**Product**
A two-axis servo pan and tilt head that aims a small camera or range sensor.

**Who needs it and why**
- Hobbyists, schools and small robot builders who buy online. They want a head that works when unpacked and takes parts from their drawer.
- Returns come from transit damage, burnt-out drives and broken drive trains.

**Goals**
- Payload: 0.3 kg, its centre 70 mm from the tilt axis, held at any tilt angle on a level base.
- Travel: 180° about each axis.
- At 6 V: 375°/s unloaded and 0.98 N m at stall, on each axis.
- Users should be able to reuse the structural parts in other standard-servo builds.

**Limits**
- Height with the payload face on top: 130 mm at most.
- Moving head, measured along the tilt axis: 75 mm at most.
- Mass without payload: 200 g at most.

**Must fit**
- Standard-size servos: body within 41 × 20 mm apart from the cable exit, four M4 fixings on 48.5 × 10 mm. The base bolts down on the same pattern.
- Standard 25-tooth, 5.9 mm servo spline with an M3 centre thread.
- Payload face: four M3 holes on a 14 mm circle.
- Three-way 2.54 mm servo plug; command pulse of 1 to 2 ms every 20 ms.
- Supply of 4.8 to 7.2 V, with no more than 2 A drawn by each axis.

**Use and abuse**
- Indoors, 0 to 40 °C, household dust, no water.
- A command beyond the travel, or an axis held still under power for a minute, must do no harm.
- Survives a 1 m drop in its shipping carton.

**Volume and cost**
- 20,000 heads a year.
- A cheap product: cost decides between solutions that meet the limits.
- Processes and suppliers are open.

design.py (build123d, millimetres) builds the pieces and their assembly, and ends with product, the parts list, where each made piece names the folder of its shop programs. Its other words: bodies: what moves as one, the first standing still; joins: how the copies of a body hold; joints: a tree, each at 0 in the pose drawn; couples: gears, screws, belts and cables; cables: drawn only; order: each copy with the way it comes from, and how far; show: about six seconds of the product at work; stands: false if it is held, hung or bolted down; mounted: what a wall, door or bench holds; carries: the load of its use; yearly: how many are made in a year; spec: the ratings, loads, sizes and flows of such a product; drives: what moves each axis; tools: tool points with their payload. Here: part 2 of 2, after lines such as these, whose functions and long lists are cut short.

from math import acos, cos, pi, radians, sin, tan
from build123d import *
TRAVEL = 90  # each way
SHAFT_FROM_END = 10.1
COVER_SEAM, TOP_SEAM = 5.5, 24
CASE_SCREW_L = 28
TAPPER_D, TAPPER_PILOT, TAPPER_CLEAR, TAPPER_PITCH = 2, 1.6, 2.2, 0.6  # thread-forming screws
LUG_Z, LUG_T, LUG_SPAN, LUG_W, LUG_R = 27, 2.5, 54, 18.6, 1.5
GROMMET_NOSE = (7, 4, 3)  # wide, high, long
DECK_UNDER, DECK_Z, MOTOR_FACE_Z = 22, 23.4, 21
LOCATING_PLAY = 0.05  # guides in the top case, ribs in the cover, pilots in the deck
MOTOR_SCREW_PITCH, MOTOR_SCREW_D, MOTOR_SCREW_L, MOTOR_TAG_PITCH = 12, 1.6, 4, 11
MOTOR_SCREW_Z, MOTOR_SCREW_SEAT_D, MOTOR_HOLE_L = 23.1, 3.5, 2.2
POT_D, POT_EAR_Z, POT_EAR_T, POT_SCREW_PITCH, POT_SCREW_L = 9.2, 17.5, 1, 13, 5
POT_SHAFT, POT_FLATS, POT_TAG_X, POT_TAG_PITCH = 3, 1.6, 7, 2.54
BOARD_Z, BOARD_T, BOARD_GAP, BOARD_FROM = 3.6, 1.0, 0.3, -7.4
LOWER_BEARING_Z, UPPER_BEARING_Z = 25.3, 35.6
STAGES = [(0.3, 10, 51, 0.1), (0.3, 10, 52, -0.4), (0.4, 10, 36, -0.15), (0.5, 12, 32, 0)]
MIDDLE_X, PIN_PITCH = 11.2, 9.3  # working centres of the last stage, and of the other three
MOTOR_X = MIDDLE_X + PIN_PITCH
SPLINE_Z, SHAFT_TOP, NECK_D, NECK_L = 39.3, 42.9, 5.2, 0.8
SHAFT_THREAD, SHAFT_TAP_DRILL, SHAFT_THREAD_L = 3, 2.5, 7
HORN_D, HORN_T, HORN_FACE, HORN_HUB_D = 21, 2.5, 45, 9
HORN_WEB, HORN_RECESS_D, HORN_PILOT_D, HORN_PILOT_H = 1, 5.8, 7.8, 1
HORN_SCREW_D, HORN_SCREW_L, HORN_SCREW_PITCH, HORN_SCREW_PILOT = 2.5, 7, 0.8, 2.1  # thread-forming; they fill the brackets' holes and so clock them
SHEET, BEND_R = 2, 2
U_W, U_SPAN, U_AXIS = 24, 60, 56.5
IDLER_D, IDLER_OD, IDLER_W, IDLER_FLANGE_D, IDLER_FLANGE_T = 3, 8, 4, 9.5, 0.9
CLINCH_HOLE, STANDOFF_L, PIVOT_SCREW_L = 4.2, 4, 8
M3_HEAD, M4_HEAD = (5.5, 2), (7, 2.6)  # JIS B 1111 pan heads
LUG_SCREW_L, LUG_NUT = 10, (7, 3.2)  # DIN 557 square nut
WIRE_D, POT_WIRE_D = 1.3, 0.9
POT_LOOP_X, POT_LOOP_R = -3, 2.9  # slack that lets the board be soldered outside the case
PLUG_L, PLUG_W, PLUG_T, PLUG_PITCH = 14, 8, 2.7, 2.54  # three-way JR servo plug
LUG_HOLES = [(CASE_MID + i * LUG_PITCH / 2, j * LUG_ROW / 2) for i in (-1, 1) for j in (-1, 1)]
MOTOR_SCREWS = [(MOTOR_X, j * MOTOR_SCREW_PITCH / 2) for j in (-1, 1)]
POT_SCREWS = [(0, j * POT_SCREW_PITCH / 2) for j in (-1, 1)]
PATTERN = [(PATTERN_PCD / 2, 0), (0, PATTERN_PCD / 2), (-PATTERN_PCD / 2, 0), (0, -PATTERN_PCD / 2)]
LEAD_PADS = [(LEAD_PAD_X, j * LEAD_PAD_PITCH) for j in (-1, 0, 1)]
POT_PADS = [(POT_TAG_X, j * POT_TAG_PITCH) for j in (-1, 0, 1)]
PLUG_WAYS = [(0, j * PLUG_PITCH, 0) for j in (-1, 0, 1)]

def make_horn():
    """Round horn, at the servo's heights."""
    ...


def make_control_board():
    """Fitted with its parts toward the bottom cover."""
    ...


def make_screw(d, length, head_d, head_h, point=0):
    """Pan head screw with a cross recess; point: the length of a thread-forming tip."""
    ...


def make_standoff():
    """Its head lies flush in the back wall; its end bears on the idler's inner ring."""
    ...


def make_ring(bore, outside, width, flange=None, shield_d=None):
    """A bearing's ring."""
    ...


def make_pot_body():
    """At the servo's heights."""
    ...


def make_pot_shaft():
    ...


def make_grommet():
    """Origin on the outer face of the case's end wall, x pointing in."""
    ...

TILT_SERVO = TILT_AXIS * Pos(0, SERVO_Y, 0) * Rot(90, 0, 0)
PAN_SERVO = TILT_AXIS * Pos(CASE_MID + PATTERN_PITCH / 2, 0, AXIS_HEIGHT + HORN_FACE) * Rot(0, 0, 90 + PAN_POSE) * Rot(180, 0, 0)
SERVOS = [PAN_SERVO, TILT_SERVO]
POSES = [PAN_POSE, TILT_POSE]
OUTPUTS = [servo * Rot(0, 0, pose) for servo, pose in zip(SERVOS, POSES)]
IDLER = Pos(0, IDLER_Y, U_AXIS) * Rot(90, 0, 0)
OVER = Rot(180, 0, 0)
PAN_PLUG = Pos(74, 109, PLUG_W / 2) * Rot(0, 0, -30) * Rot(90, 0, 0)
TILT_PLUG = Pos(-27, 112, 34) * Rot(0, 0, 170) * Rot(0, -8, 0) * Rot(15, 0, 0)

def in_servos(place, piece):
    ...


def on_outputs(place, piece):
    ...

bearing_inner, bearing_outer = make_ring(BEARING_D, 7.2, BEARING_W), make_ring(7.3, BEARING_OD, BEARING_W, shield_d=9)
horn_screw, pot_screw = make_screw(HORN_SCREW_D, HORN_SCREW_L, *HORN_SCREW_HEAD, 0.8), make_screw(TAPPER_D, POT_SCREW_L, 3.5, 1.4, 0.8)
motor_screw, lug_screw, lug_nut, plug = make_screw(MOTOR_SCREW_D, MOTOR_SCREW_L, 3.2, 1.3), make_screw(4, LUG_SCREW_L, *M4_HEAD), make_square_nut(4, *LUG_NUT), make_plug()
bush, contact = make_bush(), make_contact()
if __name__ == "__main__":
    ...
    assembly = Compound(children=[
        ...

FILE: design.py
        *[servo * Pos(0, 0, z) * bearing_inner for servo in SERVOS for z in (LOWER_BEARING_Z, UPPER_BEARING_Z)],  # Bearing inner ring
        *[servo * Pos(0, 0, z) * bearing_outer for servo in SERVOS for z in (LOWER_BEARING_Z, UPPER_BEARING_Z)],  # Bearing outer ring
        *in_servos(Pos(), make_pot_body()),  # Potentiometer
        *on_outputs(Pos(), make_pot_shaft()),  # Potentiometer shaft
        *[servo * Pos(x, y, POT_EAR_Z - POT_EAR_T) * OVER * pot_screw for servo in SERVOS for x, y in POT_SCREWS],  # Potentiometer screw
        *in_servos(Pos(0, 0, BOARD_Z + BOARD_T) * OVER, make_control_board()),  # Control board
        *in_servos(Pos(-SHAFT_FROM_END, 0, COVER_SEAM), make_grommet()),  # Grommet
        *on_outputs(Pos(), make_horn()),  # Horn
        *on_outputs(Pos(0, 0, SHAFT_TOP + HORN_WEB), make_screw(SHAFT_THREAD, 6, *M3_HEAD)),  # Centre screw
        *[output * Pos(x, y, HORN_FACE + SHEET) * horn_screw for output in OUTPUTS for x, y in PATTERN],  # Horn screw
        *[TILT_SERVO * Pos(x, y, LUG_Z + LUG_T) * lug_screw for x, y in LUG_HOLES],  # Lug screw
        *[TILT_SERVO * Pos(x, y, LUG_Z - SHEET) * OVER * lug_nut for x, y in LUG_HOLES],  # Lug nut
        IDLER * make_ring(4.9, IDLER_OD, IDLER_W, (IDLER_FLANGE_D, IDLER_FLANGE_T), 7),  # Idler outer ring-1
        IDLER * make_ring(IDLER_D, 4.8, IDLER_W),  # Idler inner ring-1
        IDLER * Pos(0, 0, IDLER_W + STANDOFF_L) * OVER * make_standoff(),  # Pivot nut-1
        IDLER * OVER * make_screw(IDLER_D, PIVOT_SCREW_L, *M3_HEAD),  # Pivot screw-1
        PAN_PLUG * plug,  # Plug-1
        TILT_PLUG * plug,  # Plug-2
        *[place * Pos(spot) * contact for place in (PAN_PLUG, TILT_PLUG) for spot in PLUG_WAYS],  # Plug contact
    ])


def at(place, x=0, y=0, z=0):
    return list((place * Pos(x, y, z)).position)


def way(place, x=0, y=0, z=0):
    return list((place * Pos(x, y, z)).position - place.position)


def copies(name, each, k):
    """The copies of a piece in servo k, which has so many of them."""
    return [f"{name}-{each * (k - 1) + i + 1}" for i in range(each)]


def one(k, *names):
    return [f"{name}-{k}" for name in names]


def case_parts(k):
    return [*one(k, "Middle case", "Top case", "Bottom cover", "Motor can", "Middle pin", "Second pin", "Potentiometer", "Control board", "Grommet"),
            *copies("Case screw", 4, k), *copies("Motor screw", 2, k), *copies("Potentiometer screw", 2, k), *copies("Pin bush", 3, k), f"Bearing inner ring-{2 * k - 1}", f"Bearing outer ring-{2 * k}"]


def output_parts(k):
    return [*one(k, "Output gear", "Stop pin", "Drive insert", "Potentiometer shaft", "Horn", "Centre screw"),
            *copies("Horn screw", 4, k), f"Bearing outer ring-{2 * k - 1}", f"Bearing inner ring-{2 * k}"]


def servo_joins(k):
    pressed = [("Motor pinion", "Motor rotor"), ("First wheel", "First pinion"), ("Second wheel", "Second pinion"), ("Third wheel", "Third pinion"),
               ("Stop pin", "Output gear"), ("Drive insert", "Output gear"), ("Horn", "Output gear")]
    lower, upper = 2 * k - 1, 2 * k
    return [*[[*one(k, *pair), "press"] for pair in pressed], [*one(k, "Control board", "Motor can"), "solder"],
            *[[bush, case, "press"] for bush, case in zip(copies("Pin bush", 3, k), one(k, "Middle case", "Top case", "Top case"))],
            [f"Bearing outer ring-{lower}", f"Output gear-{k}", "press"], [f"Bearing outer ring-{upper}", f"Top case-{k}", "press"]]


def servo_steps(k, axis):
    servo = SERVOS[k - 1]
    above, below = way(servo, z=1), way(servo, z=-1)
    lower_bush, *upper_bushes = copies("Pin bush", 3, k)

    def put(names, side=None, travel=20):
        return {"put": names, "from": side, "travel": travel} if side else {"put": names}

    def group(name, *steps):
        return {"group": f"{axis} {name}", "steps": list(steps)}

    def bearing(n):
        return [f"Bearing inner ring-{n}", f"Bearing outer ring-{n}"]

    return [
        put(one(k, "Middle case")),
        put([lower_bush], above, 10),
        # Each gear is greased on its teeth and in its bore as it goes in
        group("first gear", put(one(k, "First wheel")), put(one(k, "First pinion"), above, 5)),
        {"put": [f"@{axis} first gear"], "path": [way(servo, z=0.5), way(servo, y=7), way(servo, z=15)]},
        put(one(k, "Middle pin", "Second pin"), above),
        group("motor", put(one(k, "Motor can", "Motor rotor")), put(one(k, "Motor pinion"), above, 5)),
        put([f"@{axis} motor"], below, 30),
        put(copies("Motor screw", 2, k), above),
        put(one(k, "Potentiometer", "Potentiometer shaft"), below, 35),
        put(copies("Potentiometer screw", 2, k), below, 25),
        group("second gear", put(one(k, "Second wheel")), put(one(k, "Second pinion"), above, 5)),
        put([f"@{axis} second gear"], above),
        group("output", put(one(k, "Output gear")), put(one(k, "Stop pin"), above, 15), put(one(k, "Drive insert"), below, 10), put(bearing(2 * k - 1), below, 5)),
        # The potentiometer is first turned to the output's angle by its own reading
        put([f"@{axis} output"], above),
        group("third gear", put(one(k, "Third pinion")), put(one(k, "Third wheel"), above, 5)),
        put([f"@{axis} third gear"], above),
        group("top", put(one(k, "Top case")), put(bearing(2 * k), below), put(upper_bushes, below)),
        put([f"@{axis} top"], above, 25),
        # The lead, with its grommet on, and the potentiometer's wires are soldered while the board is outside; the motor's tags last, from its open face
        put(one(k, "Control board", "Grommet"), below, 10),
        put(one(k, "Bottom cover"), below, 10),
        put(copies("Case screw", 4, k), below, 35),
        put(one(k, "Horn"), above, 10),
        put(one(k, "Centre screw"), above, 15),
    ]


# The way of each lead from grommet to plug: the body that carries it there, the middle wire's place, and the direction across the ribbon
PAN_LEAD = [
    ("base", (-16, -21, 108), (0.6, 0.3, 0.7)), ("base", (-11.5, -26, 101), (0.3, 1, 0.2)), ("base", (-12.5, -25, 93), (-0.8, 0.6, 0.3)), ("base", (-19.5, -21, 79), (-1, 0, 0.4)),
    ("base", (-23, -17, 67), (-0.9, -0.5, 0)), ("base", (-26, -8, 51), (-1, -0.3, 0)), ("base", (-25.5, 5, 35), (-0.9, -0.3, -0.3)), ("base", (-23, 19, 19), (-0.2, -0.7, -0.7)),
    ("base", (-19, 30, 6), (0, -0.5, -0.8)), ("base", (-9, 35, 2.2), (0, 0, -1)), ("base", (15, 55, 2.2), (0, 0, -1)), ("base", (42, 100, 3), (0, 0, -1)), ("base", (58, 114, 4), (0, 0, -1))]
TILT_LEAD = [
    ("bracket", (-15, 16, 44), (-0.6, 0, 0.8)), ("bracket", (-19.5, 22, 49.5), (-0.6, -0.7, 0.3)), ("bracket", (-19.5, 25.5, 59), (-0.7, -0.7, 0.2)), ("bracket", (-8, 33, 68), (-0.7, -0.3, 0.7)),
    ("base", (10, 46, 90), (-0.9, 0, 0.5)), ("base", (17, 50, 100.5), (-0.9, 0, 0.5)), ("base", (25.5, 56, 106), (-0.6, 0.8, 0)), ("base", (28.5, 62, 98), (0.3, 0.9, -0.2)),
    ("base", (18.5, 72, 75), (0.9, 0.2, -0.4)), ("base", (8, 88, 48), (0.7, 0.7, 0)), ("base", (-8, 104, 32), (0.2, 1, 0))]


def lead(k, body, stations, plug):
    """Three wires side by side, from the board's pads through the grommet to the plug: signal, supply and ground."""
    servo, wires = SERVOS[k - 1], []
    out = way(servo, x=-1)
    mouth = -SHAFT_FROM_END - GROMMET_NOSE[2]
    middle = [Vector(at(servo, mouth, 0, COVER_SEAM)), *[Vector(place) for on, place, across in stations], plug.position]
    for j, pad, colour in zip((-1, 0, 1), LEAD_PADS, ("#ff8a2a", "#f0341c", "#9c3a28")):
        through = [[body, at(servo, *pad, BOARD_Z + BOARD_T + WIRE_D / 2), out], *[[body, at(servo, x, j * WIRE_D, COVER_SEAM), out] for x in (BOARD_FROM, mouth)]]
        for (on, place, across), before, here, after in zip(stations, middle, middle[1:], middle[2:]):
            heading = ((after - here).normalized() + (here - before).normalized()).normalized()
            side = (Vector(across) - heading * heading.dot(Vector(across))).normalized()
            through.append([on, list(here + side * j * WIRE_D), list(heading)])
        through.append(["base", at(plug, 2, -j * PLUG_PITCH), way(plug, x=1)])
        wires.append({"d": WIRE_D, "finish": f"{colour} plastic", "through": through})
    return wires


def pot_wires(k, body):
    """Three wires from the board to the potentiometer, each laid in a loop toward the lead's end of the case."""
    servo, low, high = SERVOS[k - 1], BOARD_Z + BOARD_T, POT_EAR_Z - POT_EAR_T
    turn_r = (high - low) / 2 - POT_LOOP_R
    loop = [(POT_TAG_X, low, 0, 1), (POT_TAG_X - POT_LOOP_R, low + POT_LOOP_R, -1, 0), (POT_LOOP_X, low + POT_LOOP_R, -1, 0), (POT_LOOP_X - turn_r, (low + high) / 2, 0, 1),
            (POT_LOOP_X, high - POT_LOOP_R, 1, 0), (POT_TAG_X - POT_LOOP_R, high - POT_LOOP_R, 1, 0), (POT_TAG_X, high, 0, 1)]
    return [{"d": POT_WIRE_D, "finish": f"{colour} plastic", "through": [[body, at(servo, x, pad[1], z), way(servo, along, 0, up)] for x, z, along, up in loop]}
            for pad, colour in zip(POT_PADS, ("black", "white", "red"))]


AXES = [(1, "pan", "base", "bracket"), (2, "tilt", "bracket", "yoke")]  # servo, joint, the body it stands on and the body it moves
SHAFTS = [("rotor", MOTOR_X, ("Motor rotor", "Motor pinion")), ("first gear", MIDDLE_X, ("First wheel", "First pinion")),
          ("second gear", MOTOR_X, ("Second wheel", "Second pinion")), ("third gear", MIDDLE_X, ("Third wheel", "Third pinion"))]
WHEEL_NAMES = ["First wheel", "Second wheel", "Third wheel", "Output gear"]


def made(folder, material, finish):
    return {"folder": folder, "material": material, "finish": finish}


def bought_screw(name, d, pitch, length, finish="nickel steel"):
    return {"bought": name, "material": "steel", "finish": finish, "threads": [{"male": True, "d": d, "pitch": pitch, "from": [0, 0, 0], "to": [0, 0, -length]}]}


MOTOR = "brushed DC motor 17 x 15 with knurled shaft, 6 V, 18000 rpm, stall 6.75 mN m at 2.28 A"
POT = "servo potentiometer 5 kohm linear, 210 degrees"
PLUG = "JR servo plug, 3-way 2.54 mm, 3 A"
product = {
    "name": "Two-axis servo pan and tilt head",
    "yearly": 20000,
    "pieces": {
        "U bracket": made("u_bracket", "aluminium 5052-H32", "#17181b anodised"),
        "Servo bracket": made("servo_bracket", "aluminium 5052-H32", "#17181b anodised"),
        "Top case": made("top_case", "PA6-GF30", "black plastic"),
        "Middle case": made("middle_case", "PA6-GF30", "black plastic"),
        "Bottom cover": made("bottom_cover", "PA6-GF30", "black plastic"),
        "Horn": made("horn", "PA6-GF30", "black plastic"),
        "Drive insert": made("drive_insert", "acetal (POM)", "white plastic"),
        "Motor pinion": made("motor_pinion", "brass C360", "brass"),
        "First wheel": made("first_wheel", "brass C360", "brass"),
        "First pinion": made("first_pinion", "brass C360", "brass"),
        "Second wheel": made("second_wheel", "brass C360", "brass"),
        "Second pinion": made("second_pinion", "phosphor bronze", "bronze"),
        "Third wheel": made("third_wheel", "brass C360", "brass"),
        "Third pinion": made("third_pinion", "phosphor bronze", "bronze"),
        "Output gear": {**made("output_gear", "sintered steel", "steel"), "threads": [{"male": False, "d": SHAFT_THREAD, "pitch": 0.5, "from": [0, 0, SHAFT_TOP], "to": [0, 0, SHAFT_TOP - SHAFT_THREAD_L]}]},
        "Control board": made("control_board", "FR4", "green"),
        "Motor can": {"bought": MOTOR, "material": "steel", "finish": "zinc steel", "grams": 10,
                      "threads": [{"male": False, "d": MOTOR_SCREW_D, "pitch": 0.35, "from": [0, y, 0], "to": [0, y, -MOTOR_HOLE_L]} for x, y in MOTOR_SCREWS]},
        "Motor rotor": {"bought": MOTOR, "material": "steel", "finish": "steel", "grams": 5},
        "Potentiometer": {"bought": POT, "material": "PBT-GF30", "finish": "dark green plastic", "grams": 0.8},
        "Potentiometer shaft": {"bought": POT, "material": "brass", "finish": "brass", "grams": 0.7},
        "Bearing inner ring": {"bought": "ball bearing MR106 6x10x2.5", "material": "bearing steel 100Cr6", "finish": "steel", "grams": 0.2},
        "Bearing outer ring": {"bought": "ball bearing MR106 6x10x2.5", "material": "bearing steel 100Cr6", "finish": "steel", "grams": 0.4},
        "Idler inner ring": {"bought": "flanged ball bearing F693ZZ 3x8x4", "material": "bearing steel 100Cr6", "finish": "steel", "grams": 0.3},
        "Idler outer ring": {"bought": "flanged ball bearing F693ZZ 3x8x4", "material": "bearing steel 100Cr6", "finish": "steel", "grams": 0.7},
        "Middle pin": {"bought": "hardened ground pin 1.5x15", "material": "bearing steel 100Cr6", "finish": "steel"},
        "Second pin": {"bought": "hardened ground pin 1.5x10", "material": "bearing steel 100Cr6", "finish": "steel"},
        "Pin bush": {"bought": "sintered bronze bush 1.5x4.5x1.7", "material": "sintered bronze", "finish": "bronze"},
        "Stop pin": {"bought": "hardened dowel pin ISO 8734 2x6", "material": "bearing steel 100Cr6", "finish": "steel"},
        "Case screw": bought_screw("thread-forming pan head screw 2x28", TAPPER_D, -TAPPER_PITCH, CASE_SCREW_L),
        "Potentiometer screw": bought_screw("thread-forming pan head screw 2x5", TAPPER_D, -TAPPER_PITCH, POT_SCREW_L),
        "Horn screw": bought_screw("thread-forming wafer head screw 2.5x7", HORN_SCREW_D, -HORN_SCREW_PITCH, HORN_SCREW_L, "blackened steel"),
        "Motor screw": bought_screw("pan head screw M1.6x4 with locking patch", MOTOR_SCREW_D, 0.35, MOTOR_SCREW_L),
        "Centre screw": bought_screw("pan head screw JIS B 1111 M3x6 with locking patch", SHAFT_THREAD, 0.5, 6),
        "Lug screw": bought_screw("pan head screw JIS B 1111 M4x10 with locking patch", 4, 0.7, LUG_SCREW_L),
        "Pivot screw": bought_screw("pan head screw JIS B 1111 M3x8 with locking patch", IDLER_D, 0.5, PIVOT_SCREW_L),
        "Lug nut": {"bought": "square nut DIN 557 M4", "material": "steel", "finish": "zinc steel", "threads": [{"male": False, "d": 4, "pitch": 0.7, "from": [0, 0, 0], "to": [0, 0, LUG_NUT[1]]}]},
        "Pivot nut": {"bought": "STANDOFF M3x4"},
        "Grommet": {"bought": "servo lead grommet for three-wire ribbon", "material": "rubber", "finish": "black rubber"},
        "Plug": {"bought": PLUG, "material": "PA6", "finish": "black plastic", "grams": 0.2},
        "Plug contact": {"bought": PLUG, "material": "brass", "finish": "brass", "grams": 0.1},
    },
    "bodies": {
        "base": [*case_parts(1), "Plug-1", "Plug-2", *copies("Plug contact", 6, 1)],
        "bracket": [*output_parts(1), "Servo bracket-1", *case_parts(2), *copies("Lug screw", 4, 1), *copies("Lug nut", 4, 1), *one(1, "Idler inner ring", "Pivot nut", "Pivot screw")],
        "yoke": [*output_parts(2), "U bracket-1", "Idler outer ring-1"],
        **{f"{axis} {shaft}": one(k, *names) for k, axis, on, moves in AXES for shaft, x, names in SHAFTS},
    },
    "joins": [*servo_joins(1), *servo_joins(2), ["Pivot nut-1", "Servo bracket-1", "press"]],
    # Each axis runs in its servo's two ball bearings; 5 degrees past either end of its range the stop pin meets a post of the top case
    "joints": [
        *[{"name": axis, "type": "hinge", "on": on, "moves": moves, "at": at(SERVOS[k - 1], z=HORN_FACE), "axis": way(SERVOS[k - 1], z=1),
           "range": [-TRAVEL - POSES[k - 1], TRAVEL - POSES[k - 1]]} for k, axis, on, moves in AXES],
        *[{"name": f"{axis} {shaft}", "type": "hinge", "on": on, "moves": f"{axis} {shaft}", "at": at(SERVOS[k - 1], x, 0, DECK_Z), "axis": way(SERVOS[k - 1], z=1)}
          for k, axis, on, moves in AXES for shaft, x, names in SHAFTS],
    ],
    "couples": [{"follows": f"{axis} {SHAFTS[i][0]}", "drive": f"{axis} {SHAFTS[i + 1][0]}" if i < 3 else axis, "ratio": -STAGES[i][2] / STAGES[i][1], "between": one(k, SHAFTS[i][2][1], WHEEL_NAMES[i])}
                for k, axis, on, moves in AXES for i in (3, 2, 1, 0)],
    # From 5.1 V up the board holds the motor to 1.86 A: 5.5 mN m x 255 x 0.92 a stage = 1.0 N m (0.94 on 4.8 V); 18000 rpm / 255 = 424 degrees a second before gear friction
    "drives": [{"joint": axis, "by": one(k, "Motor can", "Motor rotor"), "rated": 0.33, "peak": 0.98, "speed": 375, "brake": False} for k, axis, on, moves in AXES],
    # The payload's centre lies 70 from the tilt axis, where it asks 0.21 N m; the tool point is the web that carries it
    "tools": [{"on": "U bracket-1", "at": [0, 0, 0], "payload_kg": 0.3}],
    # Supply: 6 V (4.8 to 7.2) from the user's controller, 1.86 A at stall on each red wire and back on the brown one; plugs and 24 AWG wires bear 3 A.
    # Each board: the 6 V rail feeds an H-bridge of SiA449DJ and CSD17313Q2 (5 A, rated from 3 V on the gate), whose legs go to the motor's two tags, soldered into the board;
    # a 3.3 V rail (MCP1703A, 250 mA) feeds the ATtiny412 and, by three wires, the potentiometer. The orange wire brings the 1 to 2 ms command pulse.
    # The bridge returns through a 50 milliohm shunt. By it the controller limits the current, and after one second of stall cuts it back to 0.7 A (1.3 W in the motor).
    # It ignores commands beyond the range and slows down before each end, so that the drive never runs into the stop posts
    # There is no brake and no stop button: the head is stopped by cutting its supply. The controller's firmware is loaded through the UPDI pad
    "cables": [*lead(1, "base", PAN_LEAD, PAN_PLUG), *lead(2, "bracket", TILT_LEAD, TILT_PLUG), *pot_wires(1, "base"), *pot_wires(2, "bracket")],
    "order": [
        *servo_steps(1, "pan"),
        {"group": "bracket", "steps": [{"put": ["Servo bracket-1"]}, {"put": ["Pivot nut-1"], "from": [0, -1, 0], "travel": 45}]},
        {"put": ["@bracket"], "from": way(PAN_SERVO, z=1), "travel": 20},
        {"put": copies("Horn screw", 4, 1), "from": way(PAN_SERVO, z=1), "travel": 35},
        {"group": "tilt servo", "steps": servo_steps(2, "tilt")},
        {"put": ["@tilt servo"], "from": way(PAN_SERVO, z=1), "travel": 30},
        # The nuts next to the floor go in first; being square, they are kept from turning by the case's end wall
        *[step for n, side in ((2, -1), (4, 1), (1, -1), (3, 1)) for step in (
            {"put": [f"Lug screw-{n}"], "from": [0, -1, 0], "travel": 35}, {"put": [f"Lug nut-{n}"], "path": [[0, 8, 0], way(TILT_SERVO, x=20 * side)]})],
        {"put": ["U bracket-1"], "path": [[0, -HORN_PILOT_H - LOCATING_PLAY, 0], [70, 0, 0]]},
        {"put": copies("Horn screw", 4, 2), "from": [0, -1, 0], "travel": 15},
        # The U's arms give a millimetre under 4 N, which takes up the scatter between horn and standoff
        {"put": ["Idler inner ring-1", "Idler outer ring-1"], "from": [0, 1, 0], "travel": 15},
        {"put": ["Pivot screw-1"], "from": [0, 1, 0], "travel": 20},
        *[{"put": [f"Plug-{k}", *copies("Plug contact", 3, k)], "from": [0, 0, 1], "travel": 20} for k in (1, 2)],
    ],
    "show": [{"move": {"tilt": 60}, "seconds": 1}, {"move": {"pan": 60}, "seconds": 1}, {"move": {"tilt": 120}, "seconds": 0.8}, {"move": {"pan": -70}, "seconds": 1.6},
             {"move": {"tilt": 60}, "seconds": 0.7}, {"move": {"pan": 0}, "seconds": 0.8}, {"move": {"tilt": 0}, "seconds": 0.8}],
    "carries": [{"on": ["U bracket-1"], "newtons": 3}],
    "stands": False,
    "mounted": ["Top case-1"],
    "spec": {"grams": 165, "volts": 6, "mates": [["U bracket-1", "PCD 14"]],
             "loads": [*[{"joint": axis, "newton_metres": 0.98} for k, axis, on, moves in AXES], {"on": "U bracket-1", "newtons": 3, "way": [0, 1, 0], "at": [0, 0, U_AXIS - 70]}],
             "work": [{"drive": f"{axis} rotor", "by": "motor", "out": axis, "travel": 2 * TRAVEL, "newtons": 330, "rated": 5.5} for k, axis, on, moves in AXES]},
}
